Subject: Tracked bomb-disposal robot, about 300 a year

Hello,

We equip bomb-disposal vehicles for police and army teams and sell through dealers, who also do the repairs. We want our own remotely driven tracked robot with an arm and gripper. It inspects and moves suspect objects while the crew stays away.

On level ground it must hold 6.5 kg at full reach. The jaws must get at least 1.2 m past the robot's front end and 1.7 m above the ground. They should open 130 mm, squeeze with 120 N, turn without end and keep their hold if power fails. The operator needs a close-up view of the jaws at every angle, and an overview from at least 0.8 m up that folds away. No loose cables along the arm, please.

It has to pass a 700 mm doorway, be no longer than 1.2 m with the arm aside, and weigh no more than 85 kg with everything fitted, as crews load it by hand. We need 3.5 km/h on the flat, and it must still turn on a 30 degree slope.

Our users stock BB-2590 batteries (112 x 127 x 62 mm, 1.4 kg, 28.8 V, 10.3 Ah). A charge must last eight hours, half of them driving. Some buyers will add a fibre link: our spools have a 20 mm bore with a 6 mm keyway and are 32 mm wide between flanges. Leave four spare power and network connections, and MIL-STD-1913 rails for sensors.

It works in rain and dust, from -20 to +50 °C; we will ask for IP65. Dealers must be able to change a track drive or an arm joint with hand tools.

We can pay up to 45,000 euros a robot, without the radio.

Regards,
Purchasing, vehicle equipment

## Design

### What the targets ask of the machine

I budget 73 kg, plus 3.7 kg for the fibre spooler: 77 kg. Four cases size the rest.

- **Arm at full reach.** The load hangs 1.53 m from the shoulder: 6.5 × 9.81 × 1.53 = 98 N m. The arm itself adds an estimated 79 N m, so the shoulder holds 177 N m.
- **Tipping sideways.** The cleats' outer edge is 286 mm from the middle. Without the spooler, 79.5 kg × 9.81 × 0.286 = 223 N m stands against 177.
- **Turning on a 30° slope.** With 83.5 kg, each track carries 205 N of weight, about 154 N of scrubbing (friction 0.7) and 35 N of drag. At the 121 mm pitch radius that is 48 N m.
- **Eight hours.** Electronics draw 3 A × 28.8 V = 86 W. Driving takes about 130 W (drag of a tenth of the weight, 1.11 m/s, 70% efficiency) for half the time. The mean is 151 W before the arm moves.

### Where the arm stands, and what carries it

| Question | Chosen | Rejected | Why it loses |
|---|---|---|---|
| Turret position | 288 mm ahead of the middle | Middle | Open jaws would reach 1.05 m past the front handle, not 1.2 |
| Running gear | Plain tracks on three wheels a side | Added front flippers | Two more drives of about 4.5 kg make 86 kg, before the flippers |
| Arm joints | Strain wave gears in drums | Linear rams | The elbow swings 300° to fold; a simple crank stays under 180° |
| Batteries | Six packs, 222 W for eight hours | Four packs | 148 W is less than the mean draw |
| Hull | Folded sheet welded to milled sides | Milled from solid | The block alone weighs 143 kg; the price rules it out |

Track drives, mast and spooler sit at the rear and balance the forward turret. The two arm tubes lie 68 mm apart sideways. Being 47.6 mm thick, they pass each other with 20 mm to spare when folded.

### Tracks and their drives

Each rear sprocket has a 500 W motor, a 40:1 planetary gearbox and a power-off brake. At 3,500 rpm it drives the belt at 1.11 m/s. The front axle carriers have slots, and a jack screw pushes them forward to tension the track.

The price also shapes the wheels. Twelve nylon halves per robot come from two mould designs, 3,600 a year. They have 3.2 mm walls and 1° draft.

### Five arm axes and a hand

Shoulder and elbow share one cartridge: a size 25 gear of 160:1, a 1.25 N m motor, a crossed roller bearing, a brake and a servo board. The wrist has a shorter one. At 70% efficiency the long joint gives 1.25 × 160 × 0.7 = 140 N m. Its brake holds 1.4 × 160 = 224 N m.

The upper tube is 47.6 mm across with a 3.2 mm wall. At the end of its clamping slits, its weakest section, 177 N m gives 177,000 / 4,200 = 42 MPa, where 6061-T6 yields at about 240.

| Axis | Needs, N m | Has, rated / peak |
|---|---|---|
| Track | 48 | 45 / 80 |
| Turret | Little on level ground | 58 / 90 |
| Shoulder | 177 | 140 / 229 |
| Elbow | about 95 | 140 / 229 |
| Wrist | about 19 | 47 / 123 |
| Roll, load 100 mm off axis | 6.4 | 9 / 15 |
| Mast fold, mast level | about 14 | 20 / 35 |
| Neck, head level | about 2.3 | 5 / 11 |
| Pan, tilt | about 1 | 2.4 / 4.8 |

In the hand, one worm drives two 20-tooth wheels, and each wheel swings a finger on parallel links. The motor gives 2 N m. With about 42% efficiency each wheel gets 2 × 20 × 0.42 / 2 = 8.4 N m. On a 60 mm link that is 140 N at the least favourable angle. The worm's lead angle of 5.7° locks the grip without power, but by friction alone, and vibration can make it creep.

### Seeing, and paying out fibre

A folding mast carries the zoom and thermal cameras. Upright, the zoom lens is 320 + 450 + 87 + 76 = 933 mm above ground. Two more cameras look over and under the jaws.

The spool sits on a 20 mm keyed spindle and a linch pin keeps it. With the arm raised, it slides 42 mm to come off. An arm cradle beside it would leave only 27 mm, so the cradle stands 123 mm ahead of the spindle, clear of any spool that fits over the deck. A motor swings a 115 mm arm through 17°, which lays the fibre across the 32 mm between the flanges.

### Materials and processes at 300 a year

| Pieces | Material | Process | What it asks of the shape |
|---|---|---|---|
| Hull pan, door, most covers and brackets | 5052-H32 | Laser, fold | Constant thickness, bend radii |
| Hull sides | 6061-T6 | Milled | Open pockets, 3 mm webs |
| Wheel halves, track guides | PA6-GF30 | Injection moulded | Draft, even walls |
| Tracks | Natural rubber; its tension cords aren't in the model yet | Compression moulded | Parting at mid-width |
| Joint shells, mast foot, neck housing | A356 | Investment cast | Stock on machined seats |
| Gear cases, output flanges | 7075-T6 | Turned | Seats concentric |
| Arm and mast tubes | 6061-T6 | Sawn from drawn tube | Slit ends, clamped |
| Rails, gripper body, head shell | 6063-T6 | Extruded | One section throughout |
| Shoulder post, palm, fingers | 7075-T6 | Milled | Tool access |
| Roll gears, worm | 42CrMo4 | Gears hobbed, worm turned | Run-out for the cutter |
| Drive shafts, axles, spindles | 303 | Turned | Steps and keyways |

Motors, reducers, brakes, encoders, bearings, seals, slip rings, cameras, radio and computer are bought.

### Power and leads

Each pack has its own fuse and diode. A contactor cuts the drive rail when the main switch is pushed to stop or the computer's watchdog opens the coil's circuit; the brakes then close and video stays on. The arm's four lines run through a slip ring in the turret and hollow joints, with a plug in each link. The last plug sits in the gripper mount, covered by the wrist bracket, as a loop outside could catch. Its lead has slack and is plugged in before the gripper slides on.

### Building and mending it

The hull is welded and coated first. Electronics, track drives and batteries follow, then wheels and tracks. The deck is equipped on the bench and screwed down, and the turret goes on. The arm is built joint by joint, then gripper and mast.

For service, the batteries slide out through the front door on one tray. A hatch lies over the fuses. A track drive is one module behind six M6 screws, once track and sprocket are off and its leads are unplugged. An arm cartridge leaves its shell once the tube is off, its lead's rubber grommet is pulled and six radial screws are out.

### Check against the brief

| Target | Result | Verdict |
|---|---|---|
| 6.5 kg at full reach | 177 N m, under the shoulder's peak but 26% over its rating | Met for short lifts; the brake holds; endurance to be tested |
| No tipping, level ground | 223 against 177 N m sideways | To be tested, forward too. A slope eats into the 46 N m to spare, so the computer reads the hull's tilt and stops arm and tracks, but for the way back, where a full load would take over 80% of the moment that holds the robot. On level ground it takes 79% sideways, so almost any side slope shortens the reach. Forward the share is still to be worked out, as the front axle lies only 30 mm ahead of the turret's; the limit there is set after that and must leave the full reach on level ground |
| 1.2 m past the front | 1.34 m, jaws open | Met |
| 1.7 m up | 1.90 m, jaws open | Met |
| Jaws open 130 mm | 147 mm | Met |
| Squeeze 120 N | 140 N calculated | To be tested |
| Endless turn, hold without power | Slip ring; the worm locks by friction alone | Turning met; hold missed, as vibration can make the worm creep. The grip motor must get a power-off brake, but only 3 mm is free behind it: the places of roll gear and slip ring, and the hand's length, have to be worked out. The hold under vibration is then to be tested |
| Close-up view at every angle | Only within about 45° of jaws level | Missed: upright, the hand blocks it. A third camera must go on the hand's free side; it needs a slimmer case, as that side is 52 mm wide and the other cameras' feet are 60, and a video channel. It may cost the rail there, and the view with the jaws at 45° must be checked |
| Overview from 0.8 m, folding | 0.93 m | Met |
| No loose arm cables | All inside; the last plug lies between wrist bracket and gripper mount | Met |
| 700 mm doorway | 592 mm over the linch pins | Met |
| 1.2 m long | 1.05 m over the handles | Met |
| 85 kg | About 77 kg | To be weighed |
| 3.5 km/h | 4.0 km/h | Met at rated motor speed |
| Turn on 30° | 48 N m, over the drive's rated 45 but under its peak of 80. One track must push 205 + 154 = 359 N, but at a friction of 0.7 it grips with only 248 N | Missed on such ground, as the track slips. Cleats that bite harder must be worked out, with the torque and motor heat they bring, then tested |
| Eight hours | 222 W available, 151 W plus arm needed | To be tested |
| BB-2590 packs, your spools | Six packs; keyed 20 mm spindle, 33.7 mm from collar to linch pin | Packs met; spools missed, and their fit is to be tested: their flanges may be only 0.8 mm thick at the hub. The linch pin must move outward to suit; please tell me how thick they are |
| Four spare connections | Five | Met |
| MIL-STD-1913 rails | Six | Met |
| IP65, -20 to +50 °C | Gaskets, shaft seals, vents | To be tested, once the closed hull's heat at +50 °C and the packs' capacity at -20 °C are worked out |
| Hand-tool repair | Modules as above | To be tested |
| 45,000 euros | Folded hull, shared joints and moulded wheels serve it | Not costed; quotes and working times are to be added up before release |

Some weak spots stay open. How long the shoulder's motor can lift the full load before it overheats has to be worked out; a stronger shoulder gear would need a larger drum. The arm has no slip clutch or hard stops, so current limits and slipping brakes must take a knock. The wrist's brake slips only at 224 N m, above its gear's peak of 123, so it must be weaker. For shoulder and elbow, I still have to compare a knock with the gear's momentary limit of 408 N m. The door's keeper leaves only 47 mm under the belly; does your ground allow that?

The model that follows doesn't have five changes yet: the grip motor's brake, the hand's third camera, the linch pin's new place, the wrist's weaker brake, and tracks with cords and more grip. I won't release it without them.

design.py (build123d, millimetres) builds the pieces and their assembly, and ends with product, the parts list, where each made piece names the folder of its shop programs. Its other words: bodies: what moves as one, the first standing still; joins: how the copies of a body hold; joints: a tree, each at 0 in the pose drawn; loops: pins that close a linkage; couples: gears, screws, belts and cables; cables: drawn only; order: each copy with the way it comes from, and how far; show: about six seconds of the product at work; yearly: how many are made in a year; spec: the ratings, loads, sizes and flows of such a product; drives: what moves each axis; tools: tool points with their payload; unit: two parts of one bought reducer or screw; tolerances: datums, sizes and fits that matter, by piece. Part 1 of 8:

FILE: design.py
"""Medium tracked bomb-disposal robot: sealed hull, two cleated tracks, five-axis arm with gripper, camera mast, fibre spooler."""

from collections import namedtuple
from functools import cache
from math import acos, asin, atan2, cos, degrees, pi, radians, sin, tan

from build123d import *

# The robot faces -x; its left side is -y.

# ---- Standard threads and heads (ISO 261, 273, 4762, 7380, 10642)
PITCH = {2: 0.4, 2.5: 0.45, 3: 0.5, 4: 0.7, 5: 0.8, 6: 1.0, 8: 1.25}
CLEAR = {2: 2.4, 2.5: 2.9, 3: 3.4, 4: 4.5, 5: 5.5, 6: 6.6, 8: 9.0}
CAP_HEAD = {2: (3.8, 1.5), 2.5: (4.5, 2), 3: (5.5, 2.5), 4: (7, 3), 5: (8.5, 4), 6: (10, 5), 8: (13, 6)}  # diameter, key
BUTTON_HEAD = {3: (5.7, 2), 4: (7.6, 2.5), 5: (9.5, 3), 6: (10.5, 4)}
CLINCH = {4: (5.4, 7.9, 2), 6: (8.7, 11, 4)}  # self-clinching nuts: hole, body, height
SUNK_HEAD = 2.24  # times the thread
LEAD_IN = -0.5  # a corner's third number: a radius, or a chamfer if negative
PRESS, SNUG, LIGHT = 0.04, 0.02, 0.01  # interference of pressed shafts, of dowels and bearings in their seats, and of thin-section bearings
DOWEL_SLIP, DOWEL_POSITION = 0.03, 0.02  # a hole that a dowel slides into is reamed so much over size; the zone that the holes of a pattern keep to
BOND = 0.04  # play of a seat that retaining compound fills
NIP = 0.15  # by so much a seat is shorter than its bearing, so that the screws clamp the ring
TUBE_PLAY = 0.2  # of a spigot in drawn tube, whose bore strays by 0.13; the collar closes it
SHEET, PLATE, THIN = 3.04, 4.76, 1.9  # stock gauges

UP, DOWN, FRONT, REAR, LEFT, RIGHT = (0, 0, 1), (0, 0, -1), (-1, 0, 0), (1, 0, 0), (0, -1, 0), (0, 1, 0)
ON, UNDER = (Align.CENTER, Align.CENTER, Align.MIN), (Align.CENTER, Align.CENTER, Align.MAX)
SIDES = (-1, 1)


def polar(r, angle):
    return r * cos(radians(angle)), r * sin(radians(angle))


def corners_of(a, b):
    return [(i * a, j * b) for i in SIDES for j in SIDES]


# ---- Tracks and wheels
TOOTH_PITCH, TOOTH_HIGH, BELT_TEETH, SPROCKET_TEETH = 12.7, 2.3, 160, 60  # H-section belt, ISO 5296
PITCH_R = SPROCKET_TEETH * TOOTH_PITCH / (2 * pi)
WHEEL_STEP = (BELT_TEETH - SPROCKET_TEETH) * TOOTH_PITCH / 4
LAND_R, BACK_R, AXLE_Z = 120.6, 125, 139
IDLER_R = LAND_R - TOOTH_HIGH
TRACK_Y, TRACK_W = 256, 72
CLEATS, CLEAT_FOOT, CLEAT_TOP, CLEAT_END = 32, 40, 24, 6
GUIDES, GUIDE_Y, GUIDE_LONG, GUIDE_W, GUIDE_HEAD = 16, 25.5, 52, 23, 16
RIM_HALF, BOSS_HALF, WHEEL_WALL, DRAFT = 18, 26, 3.2, 1
DISH_R, BOSS_R, HUB_D, WHEEL_BOLT_R, SPOKES, NOTCHES = 76, 30, 42, 53, 5, 12
HUB_FLANGE_HALF = 3
WALL_ROOT, WALL_BACK, SPOKE_ROOT = WHEEL_WALL / 2, 1.5 * WHEEL_WALL, 1.2  # radii inside and outside a corner of the wall, and at the roots of the spokes
WHEEL_TURNS = (10, -7, 180)
IDLER_BEARING, DRIVE_BEARING = (17, 35, 10), (20, 47, 14)  # 6003, 6204

# ---- Hull
HULL_X, HULL_Y, HULL_TOP, HULL_BOTTOM, KNEE_Z, KEEL_X = 397, 205, 218, 55, 117, 347
SIDE_T, BAR = 15.88, 15.875
INNER_Y, FLOOR_Z = HULL_Y - SIDE_T, HULL_BOTTOM + SHEET
HULL_BEND = 4 + SHEET
HULL_LINE = [(-HULL_X, HULL_TOP), (-HULL_X, KNEE_Z, HULL_BEND), (-KEEL_X, HULL_BOTTOM, HULL_BEND), (KEEL_X, HULL_BOTTOM, HULL_BEND), (HULL_X, KNEE_Z, HULL_BEND), (HULL_X, HULL_TOP)]
GASKET_T, GASKET_FREE, DECK_LIP = 1, 1.5, 4  # closed-cell sponge, squeezed by a third
DECK_Z = HULL_TOP + GASKET_T + PLATE
END_BAR_X = HULL_X - SHEET - BAR / 2
BAR_XS, BAR_HOLE_Y = (-END_BAR_X, -240, -110, END_BAR_X), 87
DECK_SCREWS = [(x, s * (HULL_Y - SIDE_T / 2)) for s in SIDES for x in range(-360, 361, 120)] + [(END_BAR_X, s * BAR_HOLE_Y) for s in SIDES]
HATCH_Y, HATCH_TOP, HATCH_BACK = 150, 141, -332  # the opening behind the door
NOSE_LINE, PAN_LINE = [*HULL_LINE[:3], (HATCH_BACK, HULL_BOTTOM)], [(HATCH_BACK, HULL_BOTTOM), *HULL_LINE[3:]]  # the door hides their seam
DOOR_Y, DOOR_TOP, DOOR_BACK, DOOR_SEAL, DOOR_SEAL_FREE, LATCH_Y, LATCH_Z = 169, 169, -318, 1.5, 2.2, 140, 152
DOOR_FACE, BUFFER = -HULL_X - DOOR_SEAL - SHEET, (80, 9.5, 17)  # the rubber buffer behind it: width, height, free length
WINDOW_Z, BEZEL_W, BEZEL_H, BEZEL_HOLES = 186, 66, 32, [(s * 25, v) for s in SIDES for v in (-10, 0, 10)]
WINDOWS = [(-1, 2), (-1, -66), (1, 18), (1, -50)]  # end of the hull, y: camera, lamp, camera, lamp
VENT_Y = 84
SERVICE_HOLES, SERVICE_HALF, SERVICE_WAY = corners_of(95, 14), (105, 23), (82, 13)
CARRIER_HALF, CARRIER_T, CARRIER_HOLES, AXLE_SEAT = (42, 32), 12, corners_of(28, 21), 22
JACK_X, JACK_HOLE_Z, JACK_T, JACK_AXIS = -WHEEL_STEP + 58, 14, 16, 9
BRACKET_HOLES, BRACKET_Z, SHELF_Z, SKIRT_Y = corners_of(22, 18), 139, 106, 269
BRACKET_LINE = [(0, 165), (0, SHELF_Z - SHEET, 2 * SHEET), (SKIRT_Y - HULL_Y - SHEET, SHELF_Z - SHEET, SHEET), (SKIRT_Y - HULL_Y - SHEET, 56)]

# ---- Track drive (z outward from the hull's side)
DRIVE_SPIGOT, DRIVE_FLANGE, DRIVE_FLANGE_T, DRIVE_BOLT_R, DRIVE_DEEP, GEARBOX_BOLT_R = 84, 116, 8, 50, -38, 35
DRIVE_BEARING_ZS, DRIVE_SEAL_Z, DRIVE_RATIO = (-34, -2), 13, 40
HUB_Z = TRACK_Y - HULL_Y
DRIVE_KEY, GEARBOX_KEY, HUB_KEY = 6, (-64, 25), (HUB_Z - 22.5, 45)  # width; start and length of each key
LINCH_Z = HUB_Z + BOSS_HALF + 4.6

# ---- Inside the hull
CELL = (112, 127, 62)  # BB-2590 pack
CELL_XS, CELL_Y = (-271, -159, -47), 70.6
CELL_ENDS = (CELL_XS[0] - CELL[0] / 2 - 0.2, CELL_XS[-1] + CELL[0] / 2 + 0.6)
TRAY_Z, TRAY_Y, TRAY_BACK, TRAY_LIP = FLOOR_Z + 5, 140, 14, (128, 20)  # the lip: half its width, its height
SLIDE_Y, SLIDE_W, SLIDE_H, SLIDE_X, SLIDE_STEP, SLIDE_FLARE, TRAY_STOP = 134.5, 14.287, 14.287, (-342, 31), 130, (16, 4), (14.9, 3.4)
CELL_PAD, CELL_PAD_T, CELL_PAD_Y, KEEPER_HALF, STRAP_HALF, STRAP_NOSE = (30, 40, 4.5), 3, 35, 15, 56, -380  # sponge pads, free and squeezed
MATE_Y, MATE_Z, MATE_X, MATE_EAR, MATE_FEET = 17.5, 116, 36, 18, [(13, -8), (13, 8)]  # the blind-mate connector behind the tray
MODULE_THREAD = 9
VIDEO_ENCODER, FUSE_BLOCK, SMALL_DRIVER, CONVERTER = (34, 38, 11), (18, 24, 9), (20, 36, 9), (26, 50, 18)  # in gripper, mast, head and spooler
MODULES = {"Computer": ((84, -85), (104, 170, 46)), "Ethernet switch": ((84, 106), (104, 120, 28)), "Track controller": ((208, 140), (100, 76, 30))}
CONTACTOR_AT, CONTACTOR, CONTACTOR_FEET, CONTACTOR_STUD = (110, 22.5), (39.5, 58), [(s * 13, 0) for s in SIDES], (9, 8)  # diameter, height; the studs: off its axis, height
POWER_AT, POWER_SIZE, POWER_HOLES, STANDOFF = (208, 0), (110, 170), corners_of(50, 80) + [(s * 50, 2.5) for s in SIDES], 12
PACK_PLUGS = [(-47, y) for y in (-65, -39, -13, 65, 39, 13)]
POWER_PLUGS = {"left track": (47, -65), "arm": (47, -39), "turret": (47, -13), "mast": (47, 13), "deck": (47, 39), "right track": (47, 65), "to contactor": (-1, 0), "from contactor": (16, 0),
               "Ethernet": (-20, -78), "computer": (12, -78), "lamps": (28, -78), "service": (-18, 78), "stop": (-3, 78), "watchdog": (12, 78), "coil": (27, 78)}

# ---- On the deck
HANDLE_D, HANDLE_WALL, HANDLE_R, HANDLE_Z, SADDLE_HOLE = 25.4, 3.175, 50, 247, 11
FRONT_HANDLE = dict(way=-1, y=158, saddle=315, knee=362, x=474, z=267)
REAR_HANDLE = dict(way=1, y=122, saddle=END_BAR_X - SADDLE_HOLE, knee=442, x=550, z=343)
CLIP_Y, CLIP_T, POD_DROP = 67, 0.7, 26
SOCKET_HIGH, PLUG_HIGH, BUSH_D, LEAD_BUSH_D = 14, 32, 14, 8
DECK_SOCKETS = [(-22, -118), (150, 140), (-185, -135), (14, -70), (50, -150), (205, -140), (-60, 140), (-130, -135)]  # spooler, radio, loudspeaker, five spare
SWITCH_AT = (-262, 150)
RADIO_AT, RADIO, RADIO_FOOT = (290, 146), (110, 88, 66), 7
ANTENNAS = [((72, 24, 58), (0.16, 0.22, 1), 205), ((72, -46, 58), (0.02, -0.38, 1), 232)]  # foot on the radio, lean, length
FUSE_WAY, FUSE_RIM = (135, 222, -58, 92), 12  # the hatch over the power board
FUSE_SCREWS = [(x, y) for x in (FUSE_WAY[0] - FUSE_RIM / 2, FUSE_WAY[1] + FUSE_RIM / 2) for y in (FUSE_WAY[2] - FUSE_RIM / 2, sum(FUSE_WAY[2:]) / 2, FUSE_WAY[3] + FUSE_RIM / 2)]
CRADLE_X, CRADLE_HOLES, CRADLE_TOP = -21, [(24, -22), (24, 22)], 111  # ahead of the spool, which slides off to the right
CRADLE_LINE = [(0, CRADLE_TOP), (0, 0, 2 * SHEET), (36, 0)]
PULLEY_W = 11

TURRET_X, SHOULDER_Z, UPPER_ARM, FOREARM, TUBE_OFFSET, ROLL_RISE = -288, 364, 588, 702, 17, 9
TURRET_TURN, UPPER_LEAN, FORE_LEAN, WRIST_LEAN, FINGER_OPEN = -3, 2, 39, 72, 84
TUBE_D, TUBE_WALL, NECK, COLLAR_LONG = 47.625, 3.175, 48, 42
# Each spigot of arm and mast goes on past its collar, and seals in the unslit tube with an O-ring that is squeezed by a fifth
SEAL_NOSE, SEAL_BACK, SEAL_CORD, SEAL_GROOVE, TUBE_MOUTH = 12, 5, 2, (2.7, 1.5), 0.8  # past the collar; ring from the tip; the groove's width and depth; the tube's lead-in
SPIGOT_LONG, KEY_AT = COLLAR_LONG + SEAL_NOSE, NECK + COLLAR_LONG / 2
COLLAR_D, COLLAR_SCREW_X, COLLAR_EAR, COLLAR_GAP = 54, 29.8, 9, 0.5

# ---- Turret (x from its axis)
TURRET_BOX, TURRET_HALF, TURRET_TOP, TURRET_BASE_T = (-63, 226), 76, 300, 6.35
TURRET_FLOOR = DECK_Z + TURRET_BASE_T
TURRET_FACE = TURRET_TOP - 3  # the reducer's output
TURRET_SEAT = TURRET_FACE - 21
TURRET_BOLT_R, TURRET_OUTPUT_R, TURRET_INPUT_R, TURRET_INPUT_Z = 51, 28.5, 17.75, TURRET_SEAT - 33.5
TURRET_BOX_HOLES = [(x, s * 68) for x in (-46, 30, 110, 186) for s in SIDES]
TURRET_PULLEYS, TURRET_MOTOR_X, TURRET_MOTOR_Z, TURRET_MOTOR_R = (60, 30), 104, 247, 19
MOTOR_PLATE_HOLES = [(TURRET_MOTOR_X + x, y) for x, y in corners_of(14, 46)]
TURRET_BOARD_X, TURRET_WAY, SLIP_RING_R = 181, 142, 17.5
POST_SCREWS = [(*polar(TURRET_OUTPUT_R, a), 0) for a in (30, 60, 90, 120, 150, 240, 270, 300)]
POST_PILOT, POST_DOWEL, POST_WAY = (44, 2), polar(TURRET_OUTPUT_R, -15), (13, 8)  # the way of the harness: diameter, end over the shoulder's axis
SLIP_RING, SLIP_ROTOR_D, SLIP_ROTOR_TOP, DRIVE_BUSH = (22, 40), 12, 112, (16, 12)  # case: diameter, length; the rubber bush that turns its rotor: diameter, length
ENCODER_WAY = polar(12.8, 60)

# ---- Pitch joints (z from the output side)
DRUM_D, DRUM_BORE, DRUM_END, DRUM_SCREWS = 82, 76, 2.5, range(-10, 241, 50)
FLANGE_Z, FLANGE_D, PILOT_D, OUTPUT_SCREW_R, DOWEL_R, OUTPUT_WELL = -2, 55, 20, 15, 21, 39
OUTPUT_DOWELS = [polar(DOWEL_R, way + s * 15) for way in (0, 180) for s in SIDES]
ROLLER_Z, RETAINER_T, RETAINER_NOTCH = 4, 6, 3.1
NUT_T, NUT_WALL, NUT_PITCH = 4, 5.5, 1  # the ring nut that clamps the roller bearing on the flange
# The cup's boss lies on the flange itself. Eight M6 of class 12.9, at 15 kN each, hold 290 N m by friction, and with the pins the gear's momentary 408
CUP_BOSS, CUP_SCREW, CUP_SCREW_R, CUP_PIN, CUP_PIN_DEEP = 3, (6, 12), 16, (4, 10), 7.2
CUP_R, JOINT_RATIO, SPLINE_SCREW_R, SPLINE_PIN, SPLINE_PIN_DEEP = 31.5, 160, 35, (3, 12), 5
RING_PILOT, REGISTER_LIP, CUP_SPIGOT = (74, 1.5), 1.2, 2  # turned registers centre ring, sleeve and cup; spring pins take up the scatter of the bought gear's holes
CUP_PINS, SPLINE_PINS = [polar(17.5, 90 * k) for k in range(4)], [polar(SPLINE_SCREW_R, 67.5 + 90 * k) for k in range(4)]  # they carry the torque that the screws' friction doesn't
FRONT_BEARING, REAR_BEARING = (15, 21, 4), (17, 26, 5)  # 6702, 6803
CUP_BORE, FRONT_FLOAT = FRONT_BEARING[1] + 2, 0.5  # the front bearing comes through the cup on its shaft, and has this room ahead of it in the flange
STATOR_D, MAGNET_BORE, SHAFT_BORE, SHAFT_FLAT = 64, 36, 12.5, 7.7
ARMATURE_T, AIR_GAP, LEAF_T, BRAKE_HUB_R, BRAKE_R, BRAKE_SPACER = 2, 0.2, 0.3, 12.5, 25.5, 10
# The dual inductive encoder lies in the brake's bore, whose magnet doesn't disturb it: one stator over two rings, the output's inside the motor's
ENCODER_D, ENCODER_T, ENCODER_GAP, ENCODER_RING_T, ENCODER_RS = 34, 2.5, 0.5, 1, (6.8, 10.7, 15.5)  # radii: the output ring's hub and rim, the motor ring's rim
BOARD_T, BOARD_D, BOARD_SCREW_R, BOARD_SLOT = 1.0, 75, 34.5, (-5.5, -8)  # the encoder's flat tail comes up through the slot
WAY_ANGLE, CABLE_TUBE, CABLE_TUBE_WALL = -67.5, 11.112, 0.7
Drum = namedtuple("Drum", "bearing clamp_d retainer_r retainer_screws mouth roller_top cup_z spline_z spline_top rear_z stator_z sleeve_top armature_z encoder_z brake_z board_z floor long")


def drum(bearing, clamp_d, retainer_r, retainer_screws, mouth, spline_top, spline, stack):
    """The heights in a joint follow from its crossed roller bearing, its gear and its motor's stack."""
    roller_top, stator_z = ROLLER_Z + bearing[2], spline_top + 6.5
    top = stator_z + stack
    return Drum(bearing, clamp_d, retainer_r, retainer_screws, mouth, roller_top, roller_top + NUT_T, spline_top - spline, spline_top, spline_top + 4, stator_z, top,
                armature_z=top + 2, encoder_z=top + 8.5, brake_z=top + BRAKE_SPACER, board_z=top + 12.8, floor=top + 17, long=top + 17 + DRUM_END)


# Shoulder and elbow are 20 longer than the wrist, to take the full-length cup and the longer motor
LONG = drum(bearing=(45, 70, 10), clamp_d=52, retainer_r=38, retainer_screws=12, mouth=14, spline_top=50, spline=10, stack=20)
SHORT = drum(bearing=(50, 66, 8), clamp_d=FLANGE_D, retainer_r=35.5, retainer_screws=6, mouth=RETAINER_T, spline_top=38, spline=8, stack=12)
SIZES = (LONG, LONG, SHORT)  # shoulder, elbow, wrist
SHOULDER_Y = 12
UPPER_Y = SHOULDER_Y + LONG.long / 2
CRADLE_AT = (CRADLE_X, UPPER_Y)
ELBOW_Y = SHOULDER_Y + LONG.long
FORE_Y = ELBOW_Y + 20
WRIST_Y = FORE_Y - SHORT.long / 2
POST_HALF, POST_FLANGE_T, COVER_HOLES = 22, 9, [(-14, -34), (14, -34)]
HARNESS_PLUG, HARNESS_NOSE, HARNESS_SOCKET = (9, 16), (7, 6), 14  # diameter and length of its body and of its nose; length of its socket
HARNESS_WAY, GROMMET_T = 12, 8  # the plug passes the cable tube, and the socket this hole from a drum to its spigot

# ---- Accessory rails, MIL-STD-1913
RAIL_LONG, RAIL_HIGH, RAIL_HOLE, RAIL_SLOT, RAIL_PITCH = 110, 9.4, 30, 5.23, 10
RAIL_SECTION = [(7.8, 0), (7.8, 3.3), (10.6, 6.1), (10.6, 6.7), (7.9, RAIL_HIGH)]
RAIL_SADDLE_TOP = TUBE_D / 2 + 8
FORE_RAILS = [(0, 152), (0, FOREARM - 150), (90, 300), (90, FOREARM - 165)]  # round the tube, along it

# ---- Wrist and gripper (z forward, x up)
BRACKET_X, BRACKET_ZS, BRACKET_T, MOUNT_T, MOUNT_SCREW_ZS = (-38, 41), (-58, 50), 36, 15, (-24, 16)
BODY_X, BODY_Y, BODY_Z, BODY_WALL, MOUNT_WALL = 26, (-31, 46), (-72, 107), 3, 6
ROLL_Y = WRIST_Y + FLANGE_Z - BRACKET_T - MOUNT_T - BODY_Y[1]
BODY_SCREWS = [(s * (BODY_X - 4.5), y) for s in SIDES for y in (BODY_Y[0] + 4.5, BODY_Y[1] - 4.5)]
MOUNT_HOLES = [(x, z - 4) for x, z in corners_of(12, 30)]
NOSE_Z, ROLL_BEARING, ROLL_BEARING_ZS = 113, (25, 37, 7), (66, 101)  # 6805
NOSE_GUARD = (16, 3, 12)  # the pad on the nose's left side, ahead of the rail: half its height, its thickness, its length
ROLL_TEETH, ROLL_GEAR_Z, ROLL_GEAR_W, ROLL_HUB_Z = (36, 16), 57, 8, 42
ROLL_PLATE_Z, ROLL_FLOOR_Z, ROLL_BLOCK_Z, ROLL_POSTS, ROLL_DOWELS = 36, 39, 51, [(s * 17.25, 29.5) for s in SIDES], [(s * 17.25, 20.5) for s in SIDES]
PLATE_BUSH, HOUSING_BUSH, PINION_SCREW_Z, ROLL_MOTOR_SIZE = (10, 12, 8), (8, 10, 8), 54.2, (26, 100)  # the pinion runs between these two bushes
PINION_JOURNALS = [(PLATE_BUSH[0] / 2 - 0.02, ROLL_BLOCK_Z - PLATE_BUSH[2], ROLL_BLOCK_Z + 0.3), (HOUSING_BUSH[0] / 2 - 0.02, ROLL_GEAR_Z + ROLL_GEAR_W, ROLL_BEARING_ZS[0] + HOUSING_BUSH[2])]  # radius, from, to
ROLL_ENCODER, ROLL_ENCODER_WAY = (22, 30), (0, -13)
ROLL_SEAT_D, ROLL_PIN_Z = ROLL_BEARING[1] - LIGHT, ROLL_HUB_Z + 9
ROLL_MOTOR_Y = sum(ROLL_TEETH) / 2
PALM_Z, PALM_HALF, PALM_SCREWS, GRIP_MOTOR_Z = 118, 12.5, corners_of(8, 16), 113.5
WORM_MODULE, WORM_TEETH, WORM_D, WORM_Z, WHEEL_HALF, WHEEL_TIP = 1.5, 20, 15, (140, 162), 6, 17
DRIVE_PIVOT, IDLE_PIVOT, LINK_LONG, LINK_GAP, LINK_PIN, DRIVE_PIN, DRIVE_FLAT = ((WORM_D + WORM_MODULE * WORM_TEETH) / 2, 151), (39.5, 135), 60, 0.3, 6, 12, 4.5
WHEEL_KEY, WHEEL_KEY_AT = 4, 90 / WORM_TEETH  # DIN 6885; degrees from the link
WHEEL_BORE, WHEEL_CAP = 2 * WHEEL_TIP + 1, (36.5, 2.7)  # the cap's rim: diameter, thickness
THRUST_Z, THRUST_BEARING, REAR_THRUST = WORM_Z[1] + 0.5, (5, 15, 4), (8, 19, 7)  # AXK 0515 between its washers for gripping, F8-19M for prying
WORM_BORE, PALM_NOSE = REAR_THRUST[1] + 0.3, 175
PAD_X, PAD_T, FINGER_LONG, FINGER_HALF, TIP_LONG = -8.6, 4, 90, PALM_HALF, 16
CAMERA_Y, CAMERA_WAY = 6, -16  # the cameras look over and under the jaws when these lie level, as in gripping; stood upright, the jaws are in their way
CAMERA_Z, CAMERA_HALF, CAMERA_HIGH, CAMERA_SCREWS, SIDE_RAIL_Z = (56, 106), 22, 32, corners_of(26, 19), 28

# ---- Camera mast
MAST_AT, MAST_LONG, MAST_OFFSET, MAST_LEAN, NECK_LEAN, HEAD_LEAN, HEAD_PAN, MAST_CLOCK = (281, -185, 320), 450, 8, 3, 47, 19, -4, 135
MAST_D, MAST_WALL, FOOT_D, FOOT_HALF, FOOT_NECK, TOP_NECK, MAST_COLLAR = 38.1, 2.1, 54, 20, 30, 30, 27
MAST_SPIGOT = MAST_COLLAR + SEAL_NOSE
MAST_BOX_X, MAST_BOX_Y, MAST_BOX_TOP = (242, 325), (-158, -116), 357
MAST_LUG, MAST_FEET = (16, 7), [(x, y) for x in (MAST_BOX_X[0] - 10, MAST_BOX_X[1] + 10) for y in (MAST_BOX_Y[0] + 6, MAST_BOX_Y[1] - 8)]
MAST_COVER_HOLES = [(x, z) for x in (MAST_BOX_X[0] + 4, MAST_BOX_X[1] - 4) for z in (DECK_Z + 24, MAST_BOX_TOP - 5)]
FOLD_DRIVE = dict(body=62, long=33, flange=74, thick=4, bolts=34, bolt=3, output=36, proud=3, holes=12, hole=4, bore=12)
NECK_DRIVE = dict(body=42, gear=18, motor=32, long=50, flange=54, thick=4, bolts=24, bolt=2.5, output=24, proud=2, holes=8.5, hole=4, bore=8)
HEAD_DRIVE = dict(body=32, long=42, flange=42, thick=3, bolts=18.5, bolt=2, output=20, proud=3, holes=7, hole=3, bore=6)  # pan and tilt
NECK_R, NECK_Y, PAN_HALF, PAN_Z, TILT_Z, TILT_R, TILT_Y = 20, (-29, 37), 21, (-12, 58), 87, 21, (-30, 20)
NECK_WALL, NECK_LOBE_R, NECK_LOBE = 3.5, 12, 11.5  # the leads pass under the motor, in a lobe so far below the axis
NECK_STEPS = [(24, 15), (NECK_DRIVE["flange"] / 2, 27)]  # radius, start; the housing's inner end is thicker, round a gear that bears the head over kerbs
HEAD_X, HEAD_Y, HEAD_Z, HEAD_WALL, HEAD_FLOOR, HEAD_PLATE = (-40, 88), (-97, 1), (32, 114), 2.5, 5, 22
BACK_T, BACK_HOLLOW, BACK_RIBS, BACK_RIB_STEP = 15, 8, 12, 4.2
HEAD_BRACKET_X, CHEEK_T, CHEEK_TOP, HEAD_VENT_AT, SMALL_VENT = (-26, 70), 4, 38, (3, 27.5), (6, 6)  # the vent's thread and its length
HEAD_SCREWS = [(y, z) for y in (HEAD_Y[0] + 6, HEAD_Y[1] - 6) for z in (HEAD_Z[0] + 6, HEAD_Z[1] - 6)]
HEAD_FEET = [(x, y) for x in (-14, 60) for y in (-82, -18)]
ZOOM_AT, THERMAL_AT, LAMP_AT, PURGE_AT, STUB_AT = (-32, 76), (-75, 91), (-76, 57), (-26, 48), (76, 82)
MAST_WALL_T, MAST_DRIVERS, HEAD_UNITS = 13, [(262, 268), (304, 268)], [(-72, 70), (-32, 76)]  # neck and pan drivers in the base; tilt driver and video encoder in the head
LUG_HALF, LUG_T, LUG_COVER_T, LUG_SCREWS = 15, 7, 25, [(s * 12.25, 12) for s in SIDES]
PAN_RINGS, BLANKING_PLUG, PAN_PLUG, NECK_PLUG = (12.5, 18.5), (6, 3.5), (7.5, 4.5), 16  # diameters and lengths

# ---- Fibre spooler
SPOOLER_X, SPOOLER_Y, SPOOLER_ARM_Y, SPOOLER_BOX_X, PEDESTAL = (53, 395), (-92, -8), -68, 235, (76.2, 44.45, 3.175)
SPOOLER_FOOT_T, SPOOLER_FOOT_SCREWS = 6.35, [(x, y) for x in (300, 360) for y in (-101, 1)]
PEDESTAL_Z = DECK_Z + SPOOLER_FOOT_T
SPOOLER_Z = (PEDESTAL_Z + PEDESTAL[1], PEDESTAL_Z + PEDESTAL[1] + 104)
SPOOL_AT = (SPOOLER_X[0] + 52, sum(SPOOLER_Z) / 2)
SPOOL_PULLEYS, SPOOL_APART, SPOOL_BEARING, SPOOLER_FLOOR_Y = (60, 20), 165.4, (12, 24, 6), -75
SPOOL_SEAT_D, SPOOLER_WAY = SPOOL_BEARING[1] - LIGHT, (332, -50)
SPOOL_COLLAR, SPOOL_KEY, SPOOL_PIN_Z, SPOOL_END = (-38, -27), (-66, 25), -74, 11  # along the spindle
# The optical joint lies deep in the spindle, so that its bend-insensitive fibre (ITU-T G.657.A2, radius 7.5 at least) has room to turn at both ends
ROTARY_JOINT, ROTARY_STEM, ROTARY_BOOT, FIBRE_BEND = (7, 20), (3, 3), (2, 5), 10  # diameter and length of its case, and of what stands out of it
STAY_D, STAY_Z, STAY_POST, STAY_END, STAY_TURN = 1.6, 15.5, 42, 50, 15  # the stem's steel elbow runs between pulley and cover to a slotted post, which keeps it from turning
ROTARY_Z = STAY_Z - FIBRE_BEND - ROTARY_STEM[1]
SPOOL_PLATE, SPOOL_PLATE_SCREWS, SPOOL_TRAVEL, SPOOL_MOTOR_R, CONVERTER_AT = (26, 36), corners_of(14, 29), (-5, 1.5), 16, (366, 330)
SPOOLER_FEET = [(x, y) for x in (305, 360) for y in (-72, -28)]
SPOOLER_COVER_HOLES = [(SPOOLER_X[0] + 5, SPOOL_AT[1]), (SPOOLER_X[1] - 5, SPOOL_AT[1])] + [(x, z) for x in (105, 165, 285, SPOOLER_X[1] - 5) for z in (SPOOLER_Z[0] + 5, SPOOLER_Z[1] - 5)]
WINDER_X, WINDER_Y, WINDER_HIGH = (240, 380), (-62, -12), 54
WINDER_HOLES, WINDER_FEET, SPOOLER_VENT_AT = corners_of(52, 7), [(-58, 0), (58, 0)], (-40, 302)
# The level winder's arm reaches forward over the spool; its motor follows the spindle's encoder and swings the eye from flange to flange
WINDER_ARM, WINDER_PLAY, WINDER_HUB, EYELET, EYELET_DROP = 115, 0.5, 7, (4, 7, 8), 8  # the eyelet: bore, diameter, length
WINDER_PIVOT, WINDER_MOTOR, WINDER_MOTOR_R, WINDER_WAY, WINDER_GROMMET, WINDER_LEAD = (-18, -13), (22, 38), 8.5, (6, -13), (7, 8), 3
SPOOL_MIDDLE, SPOOL_WIDE = SPOOLER_FLOOR_Y - (SPOOL_COLLAR[0] + SPOOL_PIN_Z) / 2, 32  # y, and the width between the spool's flanges
WINDER_SWING = [degrees(asin((SPOOL_MIDDLE + s * SPOOL_WIDE / 2 - sum(WINDER_Y) / 2 - WINDER_PIVOT[1]) / WINDER_ARM)) for s in (-1, 0, 1)]


# ======================================================== Features that the pieces share
def plan(z):
    """Sketch plane with (x, y); it extrudes toward +z."""
    return Plane.XY.offset(z)


def flank(y):
    """Sketch plane with (x, z); it extrudes toward -y."""
    return Plane.XZ.offset(-y)


def across(x):
    """Sketch plane with (y, z); it extrudes toward +x."""
    return Plane.YZ.offset(x)


def circle_of(r, count, z=0, start=0):
    return [(*polar(r, start + 360 * k / count), z) for k in range(count)]


def seats(points, out):
    """Places on a face that looks toward out: where holes start and screw heads bear."""
    return [Location(Plane(p, z_dir=out)) for p in points]


def oblong(u0, u1, v0, v1, r=0):
    return [(u0, v0, r), (u1, v0, r), (u1, v1, r), (u0, v1, r)]


def path_of(points, closed=True):
    """Edges through corners (u, v), (u, v, radius) or (u, v, -chamfer)."""
    spots, runs = [Vector(p[0], p[1]) for p in points], []
    for k, p in enumerate(points):
        here, size = spots[k], p[2] if len(p) > 2 else 0
        if not size:
            runs.append((here, None, here))
            continue
        back, on = (spots[k - 1] - here).normalized(), (spots[(k + 1) % len(spots)] - here).normalized()
        half = acos(back.dot(on)) / 2
        leg = size / tan(half) if size > 0 else -size
        crest = here + (back + on).normalized() * (size / sin(half) - size) if size > 0 else None
        runs.append((here + back * leg, crest, here + on * leg))
    edges = []
    for k, (a, crest, b) in enumerate(runs):
        if (a - b).length > 1e-6:
            edges.append(Edge.make_line(a, b) if crest is None else Edge.make_three_point_arc(a, crest, b))
        if (closed or k + 1 < len(runs)) and (b - runs[(k + 1) % len(runs)][0]).length > 1e-6:
            edges.append(Edge.make_line(b, runs[(k + 1) % len(runs)][0]))
    return edges


def outline(points):
    face = Face(Wire(path_of(points)))
    return face if face.normal_at().Z > 0 else -face


def pad(plane, points, amount, mode=Mode.ADD, taper=0):
    extrude(plane * outline(points), amount, taper=taper, mode=mode)


def pocket(plane, points, amount):
    pad(plane, points, amount, Mode.SUBTRACT)


def block(x0, x1, y0, y1, z0, z1, r=0, mode=Mode.ADD):
    pad(plan(z0), oblong(x0, x1, y0, y1, r), z1 - z0, mode)


def turn(*points, mode=Mode.ADD):
    """A body of revolution about z through corners (radius, z)."""
    revolve(Plane.XZ * outline(points), Axis.Z, mode=mode)


def sleeve(bore, d, z0, z1, edge=0):
    turn((bore / 2, z0), (d / 2, z0, edge), (d / 2, z1, edge), (bore / 2, z1))


def boss(places, d, height):
    with Locations(*places):
        Cylinder(d / 2, height, align=ON)


def drill(places, d, depth):
    with Locations(*places):
        Cylinder(d / 2, depth, align=UNDER, mode=Mode.SUBTRACT)


def tap(places, d, depth):
    """A blind thread; its core hole goes two pitches deeper."""
    drill(places, d, depth)
    drill(places, round(d - PITCH[d], 2), depth + 2 * PITCH[d])


def counterbore(places, d, sunk, depth):
    drill(places, CLEAR[d], depth)
    drill(places, round(CAP_HEAD[d][0] + 0.6, 1), sunk)


def cone(places, small, large):
    with Locations(*places):
        Cone(small / 2, large / 2, (large - small) / 2, align=UNDER, mode=Mode.SUBTRACT)


def countersink(places, d, depth):
    drill(places, CLEAR[d], depth)
    cone(places, CLEAR[d], SUNK_HEAD * d)


def seat(places, d, depth):
    """A bore with its lead-in."""
    drill(places, d, depth)
    cone(places, d, d - 2 * LEAD_IN)


def offset_line(points, gap):
    """An open line of corners moved to its left by gap; bend radii follow."""
    spots, out = [Vector(p[0], p[1]) for p in points], []
    ways = [(b - a).normalized() for a, b in zip(spots, spots[1:])]
    for k, p in enumerate(points):
        a, b = ways[max(k - 1, 0)], ways[min(k, len(ways) - 1)]
        shift = Vector(-a.Y - b.Y, a.X + b.X) * (gap / (1 + a.dot(b)))
        radius = p[2] - gap * (1 if a.cross(b).Z > 0 else -1) if len(p) > 2 and p[2] else 0
        out.append((p[0] + shift.X, p[1] + shift.Y, radius))
    return out


def folded(points, thickness):
    """The section of a bent sheet that lies left of a line of corners."""
    return [*points, *offset_line(points, thickness)[::-1]]


def tooth_outline(module, teeth, backlash, start=0):
    """An involute wheel of 20 degrees; the middle of a tooth lies at start."""
    pitch = module * teeth / 2
    base, root, tip = pitch * cos(radians(20)), pitch - 1.25 * module, pitch + module
    involute = lambda r: tan(acos(min(base / r, 1))) - acos(min(base / r, 1))
    half = lambda r: degrees((pi * module / 2 - backlash) / (2 * pitch) + involute(pitch) - involute(r))
    low, edges = max(base, root), []
    for k in range(teeth):
        mid, step = start + 360 * k / teeth, 360 / teeth
        at = lambda r, way: Vector(*polar(r, mid + way * half(r)))
        for way in SIDES:
            edges.append(Edge.make_three_point_arc(at(low, way), at((low + tip) / 2, way), at(tip, way)))
            if low > root:
                edges.append(Edge.make_line(at(root, way), at(low, way)))
        edges.append(Edge.make_three_point_arc(at(tip, -1), polar(tip, mid), at(tip, 1)))
        edges.append(Edge.make_three_point_arc(at(root, 1), polar(root, mid + step / 2), polar(root, mid + step - half(root))))
    return Face(Wire.combine(edges)[0])


def socket(key, top, depth):
    extrude(plan(top) * outline([polar(key / 2 / cos(pi / 6), 60 * k) for k in range(6)]), -depth, mode=Mode.SUBTRACT)


def hexagon(flats, z0, z1):
    pad(plan(z0), [polar(flats / 2 / cos(pi / 6), 60 * k) for k in range(6)], z1 - z0)


# ======================================================== Standard parts
@cache
def make_cap_screw(d, length):
    head, key = CAP_HEAD[d]
    with BuildPart() as screw:
        turn((0, -length), (d / 2, -length, -0.1 * d), (d / 2, 0), (head / 2, 0), (head / 2, d, -0.08 * d), (0, d))
        socket(key, d, 0.55 * d)
    return screw.part


@cache
def make_button_screw(d, length):
    head, key = BUTTON_HEAD[d]
    with BuildPart() as screw:
        turn((0, -length), (d / 2, -length, -0.1 * d), (d / 2, 0), (head / 2, 0), (head / 2, 0.1 * d), (0.38 * head, 0.38 * d), (0.22 * head, 0.55 * d), (0, 0.55 * d))
        socket(key, 0.55 * d, 0.33 * d)
    return screw.part


@cache
def make_sunk_screw(d, length):
    with BuildPart() as screw:
        turn((0, -length), (d / 2, -length, -0.1 * d), (d / 2, (1 - SUNK_HEAD) * d / 2), (SUNK_HEAD * d / 2, 0), (0, 0))
        socket(BUTTON_HEAD[d][1], 0, 0.4 * d)
    return screw.part


@cache
def make_set_screw(d, length):
    with BuildPart() as screw:
        turn((0, -length), (d / 2, -length, -0.12 * d), (d / 2, 0), (0, 0))
        socket(d / 2, 0, 0.4 * length)
    return screw.part


@cache
def make_thumb_screw(d, length):
    """Knurled, with a collar: DIN 464."""
    with BuildPart() as screw:
        turn((0, -length), (d / 2, -length, -0.1 * d), (d / 2, 0), (d, 0), (d, 1.5 * d), (2 * d, 1.5 * d, LEAD_IN), (2 * d, 2.4 * d, LEAD_IN), (0, 2.4 * d))
    return screw.part


@cache
def make_bolt(d, length):
    flats, high = {6: (10, 4), 8: (13, 5.3)}[d]
    with BuildPart() as bolt:
        turn((0, -length), (d / 2, -length, -0.1 * d), (d / 2, 0), (0, 0))
        hexagon(flats, 0, high)
    return bolt.part


@cache
def make_flange_bolt(d, length):
    """DIN 6921."""
    flats, high, flange, edge = {6: (10, 6.6, 14.2, 1.1)}[d]
    with BuildPart() as bolt:
        turn((0, -length), (d / 2, -length, -0.1 * d), (d / 2, 0), (flange / 2, 0), (flange / 2, edge), (0.45 * flats, 2 * edge), (0, 2 * edge))
        hexagon(flats, 0, high)
    return bolt.part


@cache
def make_lock_nut(d):
    flats, high, whole = {4: (7, 3.2, 5), 6: (10, 5.2, 7)}[d]
    with BuildPart() as nut:
        hexagon(flats, 0, high)
        turn((0, high), (0.47 * flats, high), (0.4 * flats, whole), (0, whole))
        Hole(d / 2)
    return nut.part


@cache
def make_nut(d):
    flats, high = {6: (10, 5.2)}[d]
    with BuildPart() as nut:
        hexagon(flats, 0, high)
        Hole(d / 2)
    return nut.part


@cache
def make_pad(long, wide, thick):
    """Sponge pads and rubber buffers; the glued face is z = 0."""
    with BuildPart() as strip:
        Box(long, wide, thick, align=ON)
    return strip.part


@cache
def make_ring(bore, d, length):
    """Washers, spacers, shaft seals and magnet rings: a plain ring on z = 0."""
    with BuildPart() as ring:
        sleeve(bore, d, 0, length)
    return ring.part


@cache
def make_dowel(d, length):
    with BuildPart() as dowel:
        sleeve(0, d, 0, length, -0.1 * d)
    return dowel.part


@cache
def make_spring_pin(d, length):
    """ISO 8752, closed up as it sits in its hole."""
    with BuildPart() as pin:
        sleeve(0.6 * d, d + SNUG, 0, length, -0.1 * d)
        block(0, d, -0.05 * d, 0.05 * d, 0, length, mode=Mode.SUBTRACT)
    return pin.part


@cache
def make_o_ring(bore, cord):
    with BuildPart() as ring:
        Torus((bore + cord) / 2, cord / 2)
    return ring.part


@cache
def make_inner_ring(bore, d, width):
    with BuildPart() as ring:
        land = bore / 2 + 0.16 * (d - bore)
        turn((bore / 2, 0, -0.3), (land, 0), (land, width), (bore / 2, width, -0.3))
    return ring.part


@cache
def make_outer_ring(bore, d, width):
    """With the seals that close the bearing."""
    lip, rim = bore / 2 + 0.16 * (d - bore) + 0.1, d / 2 - 0.16 * (d - bore)
    with BuildPart() as ring:
        turn((lip, 0.4), (rim, 0.4), (rim, 0), (d / 2, 0, -0.3), (d / 2, width, -0.3), (rim, width), (rim, width - 0.4), (lip, width - 0.4))
    return ring.part


@cache
def make_key(width, length):
    with BuildPart() as key:
        pad(flank(width), oblong(-width / 2, width / 2, 0, length, width / 2), width)
    return key.part


@cache
def make_module(long, wide, high):
    """A cased electronic unit with cooling ribs, a plug at one end and four M4 threads underneath."""
    with BuildPart() as case:
        block(-long / 2, long / 2, -wide / 2, wide / 2, 0, high - 4, 4)
        with Locations((0, 0, high - 4)):
            with GridLocations(0, 9, 1, int(wide / 9) - 1):
                Box(long - 12, 3, 4, align=ON)
        block(long / 2, long / 2 + 4, -14, 14, 6, 15)
        drill(module_holes(long, wide), 4, MODULE_THREAD)
    return case.part


def module_holes(long, wide):
    return seats([(x, y, 0) for x, y in corners_of(long / 2 - 8, wide / 2 - 8)], DOWN)


@cache
def make_small_unit(long, wide, high):
    """A potted electronic unit with a plug on top; it is bonded on with a thermal pad."""
    with BuildPart() as case:
        block(-long / 2, long / 2, -wide / 2, wide / 2, 0, high - 3, 2)
        block(2 - long / 2, long / 2 - 2, -3, 3, high - 3, high)
    return case.part


@cache
def make_socket():
    """Sealed circular panel socket with an M16 x 1 stem."""
    with BuildPart() as body:
        turn((0, -8), (8, -8, -0.6), (8, SOCKET_HIGH), (0, SOCKET_HIGH))
        hexagon(21, 0, 4)
        Hole(HARNESS_NOSE[0] / 2)
        drill([Pos(0, 0, SOCKET_HIGH)], 8, SOCKET_HIGH)
    return body.part


@cache
def make_plug():
    """Its plug: coupling ring, back shell and cable boot."""
    with BuildPart() as body:
        turn((8, -8), (11.5, -8, -1), (11.5, 8, -1), (9, 8), (9, 20), (6, 24), (5, PLUG_HIGH), (3.2, PLUG_HIGH), (3.2, 0), (8, 0))
    return body.part


@cache
def make_cable_bush(d, long):
    """Lines a hole that cables pass; its flange lies on z = 0."""
    r = d / 2 + 0.05
    with BuildPart() as bush:
        turn((0.36 * d, -long), (r, -long, LEAD_IN), (r, 0), (0.64 * d, 0), (0.64 * d, 1.5), (0.36 * d, 1.5, 1))
    return bush.part


@cache
def make_dust_cap():
    with BuildPart() as cap:
        turn((8, -8), (11.5, -8, -1), (11.5, 8, -1), (6, 8), (6, 20, 2), (0, 20), (0, 0), (8, 0))
    return cap.part


@cache
def make_pulley(teeth, bore):
    r = pulley_r(teeth)
    with BuildPart() as pulley:
        turn((bore / 2, 0), (r + 2.5, 0), (r + 2.5, 0.8), (r, 0.8), (r, PULLEY_W - 0.8), (r + 2.5, PULLEY_W - 0.8), (r + 2.5, PULLEY_W), (bore / 2, PULLEY_W))
        if bore < 20:
            drill(seats([(r, 0, PULLEY_W / 2)], REAR), 3, r)
        else:
            counterbore(seats(circle_of(TURRET_INPUT_R, 6), DOWN), 3, 3.5, PULLEY_W)
    return pulley.part


def pulley_r(teeth):
    return teeth * 3 / (2 * pi) - 0.38


@cache
def make_belt(first, second, apart):
    """HTD 3M belt round two pulleys of so many teeth."""
    lean = degrees(acos((pulley_r(first) - pulley_r(second)) / apart))
    with BuildPart() as belt:
        for grow, mode in ((1.4, Mode.ADD), (0, Mode.SUBTRACT)):
            a, b = pulley_r(first) + grow, pulley_r(second) + grow
            p, q = polar(a, lean), polar(b, lean)
            with BuildSketch(plan(1)):
                with BuildLine():
                    ThreePointArc(p, (-a, 0), (p[0], -p[1]))
                    Line((p[0], -p[1]), (apart + q[0], -q[1]))
                    ThreePointArc((apart + q[0], -q[1]), (apart + b, 0), (apart + q[0], q[1]))
                    Line((apart + q[0], q[1]), p)
                make_face()
            extrude(amount=PULLEY_W - 2, mode=mode)
    return belt.part


# ======================================================== Tracks and wheels
def on_track(s):
    """The place at s along the belt's pitch line from the top of the front wheel; local z points outward from the wheels' centre line."""
    run, half = 2 * WHEEL_STEP, pi * PITCH_R
    lap, s = divmod(s, run + half)
    return Rot(0, 180 * lap, 0) * Pos(min(s, run) - WHEEL_STEP, 0, 0) * Rot(0, degrees(max(s - run, 0) / PITCH_R), 0)


LOOP = BELT_TEETH * TOOTH_PITCH
GUIDE_SEATS = [on_track(LOOP * k / GUIDES) * Rot(0, 0, 90 - 90 * s) * Pos(0, GUIDE_Y, 0) for k in range(GUIDES) for s in SIDES]

@cache
def make_track():
    high, sunk = AXLE_Z - BACK_R, 2.5
    with BuildPart() as cleat:
        for z, long, wide in ((BACK_R - sunk, CLEAT_FOOT + sunk, TRACK_W), (BACK_R, CLEAT_FOOT, TRACK_W), (BACK_R + high, CLEAT_TOP, TRACK_W - 2 * CLEAT_END)):
            with BuildSketch(plan(z)):
                Rectangle(long, wide)
        loft(ruled=True)
    with BuildPart() as track:
        with BuildSketch(flank(0)):
            SlotCenterToCenter(2 * WHEEL_STEP, 2 * BACK_R)
            SlotCenterToCenter(2 * WHEEL_STEP, 2 * LAND_R, mode=Mode.SUBTRACT)
        extrude(amount=TRACK_W / 2, both=True)
        tooth = flank(TRACK_W / 2) * outline([(-3.2, LAND_R + 0.4), (-2.2, IDLER_R), (2.2, IDLER_R), (3.2, LAND_R + 0.4)])
        extrude([on_track((k + 0.5) * TOOTH_PITCH) * tooth for k in range(BELT_TEETH)], TRACK_W)
        with Locations([on_track(LOOP * (k + 0.5) / CLEATS) for k in range(CLEATS)]):
            add(cleat.part)
        drill([at * Pos(0, 0, BACK_R + 1) for at in GUIDE_SEATS], 5, 7)
    return track.part


@cache
def make_track_guide():
    """A horn that runs beside the wheels. Its foot lies on z = 0 and it points to -z; its flat side looks to -y."""
    half, inner = GUIDE_W / 2, RIM_HALF + 1 - GUIDE_Y
    key = [(3.9, 0), (3.1, TOOTH_HIGH), (-3.1, TOOTH_HIGH), (-3.9, 0)]  # fills the gap between two teeth and keeps the horn from turning
    with BuildPart() as guide:
        pad(flank(inner), [(-half, 0), (1.5 - half, -GUIDE_LONG, 7), (half - 1.5, -GUIDE_LONG, 7), (half, 0), *key], -13, taper=-DRAFT)
        pocket(across(-GUIDE_W), [(7, -11), (inner + 5, -GUIDE_LONG - 1), (7, -GUIDE_LONG - 1)], 2 * GUIDE_W)
        pad(flank(inner), [(3 - half, -12.5, 2), (4.3 - half, 3 - GUIDE_LONG, 4.5), (half - 4.3, 3 - GUIDE_LONG, 4.5), (half - 3, -12.5, 2)], -14, Mode.SUBTRACT, DRAFT)
        for s in SIDES:
            pad(flank(inner), oblong(s * 6.6 - 2.1, s * 6.6 + 2.1, -10, -2.8, 1.2), -14, Mode.SUBTRACT, DRAFT)
        drill([Pos(0, 0, TOOTH_HIGH + 1)], 4, TOOTH_HIGH + 15)
    return guide.part


@cache
def make_guide_screw():
    with BuildPart() as screw:
        turn((0, -18), (2.5, -18, -0.8), (2.5, 0), (GUIDE_HEAD / 2, 0), (GUIDE_HEAD / 2, 0.8), (4, 2.2), (0, 2.2))
        socket(3, 2.2, 2)
    return screw.part


def wheel_dish(web):
    """What idler and sprocket share: the stepped face, the dish with its spokes, the hollow boss and the bolt holes."""
    lean, top, wall = tan(radians(DRAFT)), web + WHEEL_WALL, WHEEL_WALL
    with BuildPart(mode=Mode.PRIVATE) as dish:
        turn((BOSS_R + lean * BOSS_HALF + 0.3, top, WALL_ROOT), (DISH_R - 1, top, WALL_ROOT), (DISH_R, RIM_HALF - 1, -0.7), (85, RIM_HALF - 1), (87, RIM_HALF - 2.5), (91, RIM_HALF), (91, 30),
             (0, 30), (0, BOSS_HALF), (BOSS_R, BOSS_HALF, 2))
        spoke = outline(oblong(-1.4, 1.4, BOSS_R - 1, DISH_R + 1))
        extrude([Rot(0, 0, 360 * k / SPOKES) * plan(top) * spoke for k in range(SPOKES)], RIM_HALF - 3 - top, taper=DRAFT, mode=Mode.SUBTRACT)
        fillet(rib_roots(dish.part, RIM_HALF - 3), SPOKE_ROOT)
    sleeve(0, 2 * DISH_R, 0, BOSS_HALF)
    add(dish.part, mode=Mode.SUBTRACT)
    turn((0, -1), (BOSS_R + 2 * wall, -1), (BOSS_R + 2 * wall, web), (BOSS_R - wall + 0.8, web, WALL_BACK), (BOSS_R - wall, BOSS_HALF - 3, WALL_ROOT), (HUB_D / 2 + 0.15, BOSS_HALF - 3), (HUB_D / 2 + 0.15, BOSS_HALF),
         (0, BOSS_HALF), mode=Mode.SUBTRACT)
    drill(seats(circle_of(WHEEL_BOLT_R, SPOKES, top, 270), UP), CLEAR[6], top)


def rib_roots(room, crest):
    """The edges along which the flanks of radial ribs meet the walls of a room; the ribs' free edges lie at the height crest."""
    flanks = [face for face in room.faces().filter_by(GeomType.PLANE) if abs(face.normal_at().dot(Vector(UP).cross(face.center()))) > BOSS_R]
    return [edge for face in flanks for edge in face.edges() if abs(edge.center().Z - crest) > 0.001]


RIM_CEILING, RIM_UNDER = RIM_HALF - WHEEL_WALL, -4


def rim_pockets(room, count, start, web):
    """Hollows the rim, between the dish and the outside of room, in pockets with a rib between each two"""
    inner, step = DISH_R + WHEEL_WALL, 360 / count
    foot, back = inner - 2 * WALL_BACK, web - 0.1
    rib = across(0) * outline([(-0.85, RIM_UNDER), (0.85, RIM_UNDER), (1.2, RIM_HALF), (-1.2, RIM_HALF)])
    with BuildPart(mode=Mode.PRIVATE) as hollow:
        add(Rot(0, 0, -start) * room)
        pad(plan(RIM_UNDER), [(0, 0), polar(2 * LAND_R, 0), polar(2 * LAND_R, step)], 2 * RIM_HALF, Mode.INTERSECT)
        turn((0, RIM_UNDER), (foot, RIM_UNDER), (foot, back), (inner - 0.8, back, WALL_BACK), (inner, RIM_CEILING - 0.8, WALL_ROOT), (88, RIM_CEILING - 2), (92, RIM_CEILING), (100, RIM_CEILING),
             (100, RIM_HALF), (0, RIM_HALF), mode=Mode.SUBTRACT)
        extrude([rib, Rot(0, 0, step) * rib], LAND_R, mode=Mode.SUBTRACT)
    with PolarLocations(0, count, start):
        add(hollow.part, mode=Mode.SUBTRACT)


@cache
def make_idler_half():
    r = IDLER_R - WHEEL_WALL
    with BuildPart() as room:
        turn((0, RIM_UNDER), (r + 0.1, RIM_UNDER), (r - 0.3, RIM_CEILING, 3), (0, RIM_CEILING))
    with BuildPart() as half:
        turn((0, 0), (IDLER_R, 0), (IDLER_R - 0.3, RIM_HALF, 6), (0, RIM_HALF))
        wheel_dish(0)
        rim_pockets(room.part, 2 * SPOKES, 18, 0)
    return half.part


def sprocket_rim(inset, teeth=True, corner=0):
    """Groups of three teeth between notches that shed dirt, drawn in by inset."""
    step, points = 360 / SPROCKET_TEETH, []
    at = lambda r, angle, side: polar(r - inset, angle + degrees(side / r))
    for k in range(NOTCHES):
        mid = 90 + 360 * k / NOTCHES
        points.append(at(LAND_R - 7, mid - step, inset - 4.8))
        for j in (-1, 0, 1) if teeth else ():
            a = mid + j * step
            points += [at(LAND_R - 2.7, a, inset - 3.9)] * (j > -1) + [at(LAND_R, a, inset - 2.8), at(LAND_R, a, 2.8 - inset)] + [at(LAND_R - 2.7, a, 3.9 - inset)] * (j < 1)
        points += [] if teeth else [at(LAND_R - 2, mid - step, inset - 3.5), at(LAND_R - 2, mid + step, 3.5 - inset)]
        points.append(at(LAND_R - 7, mid + step, 4.8 - inset))
    return outline([(*point, corner) for point in points])


@cache
def make_sprocket_half():
    lean, inner, web = RIM_HALF * tan(radians(DRAFT)), DISH_R + WHEEL_WALL, HUB_FLANGE_HALF
    with BuildPart() as room:
        extrude(plan(RIM_UNDER) * sprocket_rim(WHEEL_WALL - 0.5, False, WALL_ROOT + 0.6), RIM_CEILING - RIM_UNDER, taper=DRAFT)
        fillet(room.faces().sort_by(Axis.Z)[-1].edges(), WALL_ROOT)
    with BuildPart() as half:
        loft([sprocket_rim(0), plan(RIM_HALF) * sprocket_rim(lean)], ruled=True)
        wheel_dish(web)
        turn((0, 0), (inner + 2, 0), (inner - 1, web), (0, web), mode=Mode.SUBTRACT)
        rim_pockets(room.part, NOTCHES, 90, web)
    return half.part


@cache
def make_idler_hub():
    r, bore, end, step = HUB_D / 2 - 0.03, (IDLER_BEARING[1] - SNUG) / 2, BOSS_HALF, BOSS_HALF - IDLER_BEARING[2]
    upper = [(r + 2.5, end - 3), (r, end - 3), (r, end, LEAD_IN), (bore, end, LEAD_IN), (bore, step), (bore - 2, step)]
    with BuildPart() as hub:
        turn(*upper, *[(p[0], -p[1], *p[2:]) for p in upper[::-1]])
    return hub.part


@cache
def make_drive_hub():
    r, bore, flange = HUB_D / 2 - 0.03, DRIVE_BEARING[0] / 2, WHEEL_BOLT_R + 7
    upper = [(flange, HUB_FLANGE_HALF, LEAD_IN), (r, HUB_FLANGE_HALF), (r, BOSS_HALF, LEAD_IN), (bore, BOSS_HALF, LEAD_IN)]
    with BuildPart() as hub:
        turn(*upper, *[(p[0], -p[1], *p[2:]) for p in upper[::-1]])
        drill(seats(circle_of(WHEEL_BOLT_R, SPOKES, HUB_FLANGE_HALF, 270), UP), CLEAR[6], 2 * HUB_FLANGE_HALF)
        block(0, bore + 2.8, -DRIVE_KEY / 2, DRIVE_KEY / 2, -BOSS_HALF, BOSS_HALF, mode=Mode.SUBTRACT)  # DIN 6885 keyway
    return hub.part


@cache
def make_stub_axle():
    r, shoulder, end = IDLER_BEARING[0] / 2, HUB_Z - BOSS_HALF, HUB_Z + BOSS_HALF - 0.3
    with BuildPart() as axle:
        turn((0, 0), (14, 0, LEAD_IN), (14, 3), ((AXLE_SEAT + PRESS) / 2, 3), ((AXLE_SEAT + PRESS) / 2, shoulder, LEAD_IN), (r, shoulder), (r, end, LEAD_IN), (0, end))
        tap([Pos(0, 0, end)], 8, 17)
    return axle.part


@cache
def make_axle_carrier():
    """Its slots let the jack screw push the front axle forward to tension the track. All its screws have hexagon heads, which a spanner reaches in the gap behind the wheel; their flanges bridge the slots."""
    with BuildPart() as carrier:
        block(-CARRIER_HALF[0], CARRIER_HALF[0], -CARRIER_HALF[1], CARRIER_HALF[1], 0, CARRIER_T, 6)
        with BuildSketch():
            with Locations(CARRIER_HOLES):
                SlotCenterToCenter(10, CLEAR[6])
        extrude(amount=CARRIER_T, mode=Mode.SUBTRACT)
        drill([Pos(0, 0, CARRIER_T)], AXLE_SEAT, CARRIER_T)
        seat(seats([(0, 0, 0)], DOWN), 29, 3)
    return carrier.part


@cache
def make_jack_block():
    with BuildPart() as jack:
        block(-8, 8, -JACK_HOLE_Z - 7, JACK_HOLE_Z + 7, 0, JACK_T, 3)
        drill(seats([(0, s * JACK_HOLE_Z, JACK_T) for s in SIDES], UP), CLEAR[5], JACK_T)
        drill(seats([(8, 0, JACK_AXIS)], REAR), 6, 16)
    return jack.part


@cache
def make_side_bracket():
    """Keeps the lower run of the track in line between the wheels. y runs outward from the hull."""
    with BuildPart() as bracket:
        pad(across(-70), folded(BRACKET_LINE, SHEET), 140)
        pad(flank(90), [(-62, 56, 3), (62, 56, 3), (40, 96), (40, 112), (31, 112), (31, 165, 5), (-31, 165, 5), (-31, 112), (-40, 112), (-40, 96)], 100, Mode.INTERSECT)
        drill(seats([(x, SHEET, BRACKET_Z + z) for x, z in BRACKET_HOLES], RIGHT), CLEAR[5], SHEET)
        drill(seats([(11.5 * i, SKIRT_Y - HULL_Y, z) for i in range(-3, 4) for z in (66, 77, 88)], RIGHT), 5.5, SHEET)
    return bracket.part


@cache
def make_gusset():
    with BuildPart() as gusset:
        pad(plan(-SHEET / 2), [(0, 0, -5), (46, 0), (46, 3), (3, 42), (0, 42)], SHEET)
    return gusset.part


# ======================================================== Track drive
@cache
def make_drive_housing():
    spigot, bore, nose = DRIVE_SPIGOT / 2 - 0.03, (DRIVE_BEARING[1] - SNUG) / 2, 20
    inner, outer = DRIVE_BEARING_ZS[0] + DRIVE_BEARING[2], DRIVE_BEARING_ZS[1]
    with BuildPart() as housing:
        turn((bore, DRIVE_DEEP, LEAD_IN), (spigot, DRIVE_DEEP, -1), (spigot, -9), (40.45, -9), (40.45, -6.35), (spigot, -6.35), (spigot, 0), (DRIVE_FLANGE / 2, 0), (DRIVE_FLANGE / 2, DRIVE_FLANGE_T, -1),
             (29, DRIVE_FLANGE_T), (29, nose, -1), (bore, nose, LEAD_IN), (bore, outer), (bore - 3, outer), (bore - 3, inner), (bore, inner))
        drill(seats(circle_of(DRIVE_BOLT_R, 6, DRIVE_FLANGE_T), UP), CLEAR[6], DRIVE_FLANGE_T)
        drill(seats(circle_of(GEARBOX_BOLT_R, 4, DRIVE_FLANGE_T, 45), UP), CLEAR[6], DRIVE_FLANGE_T - DRIVE_DEEP)
    return housing.part
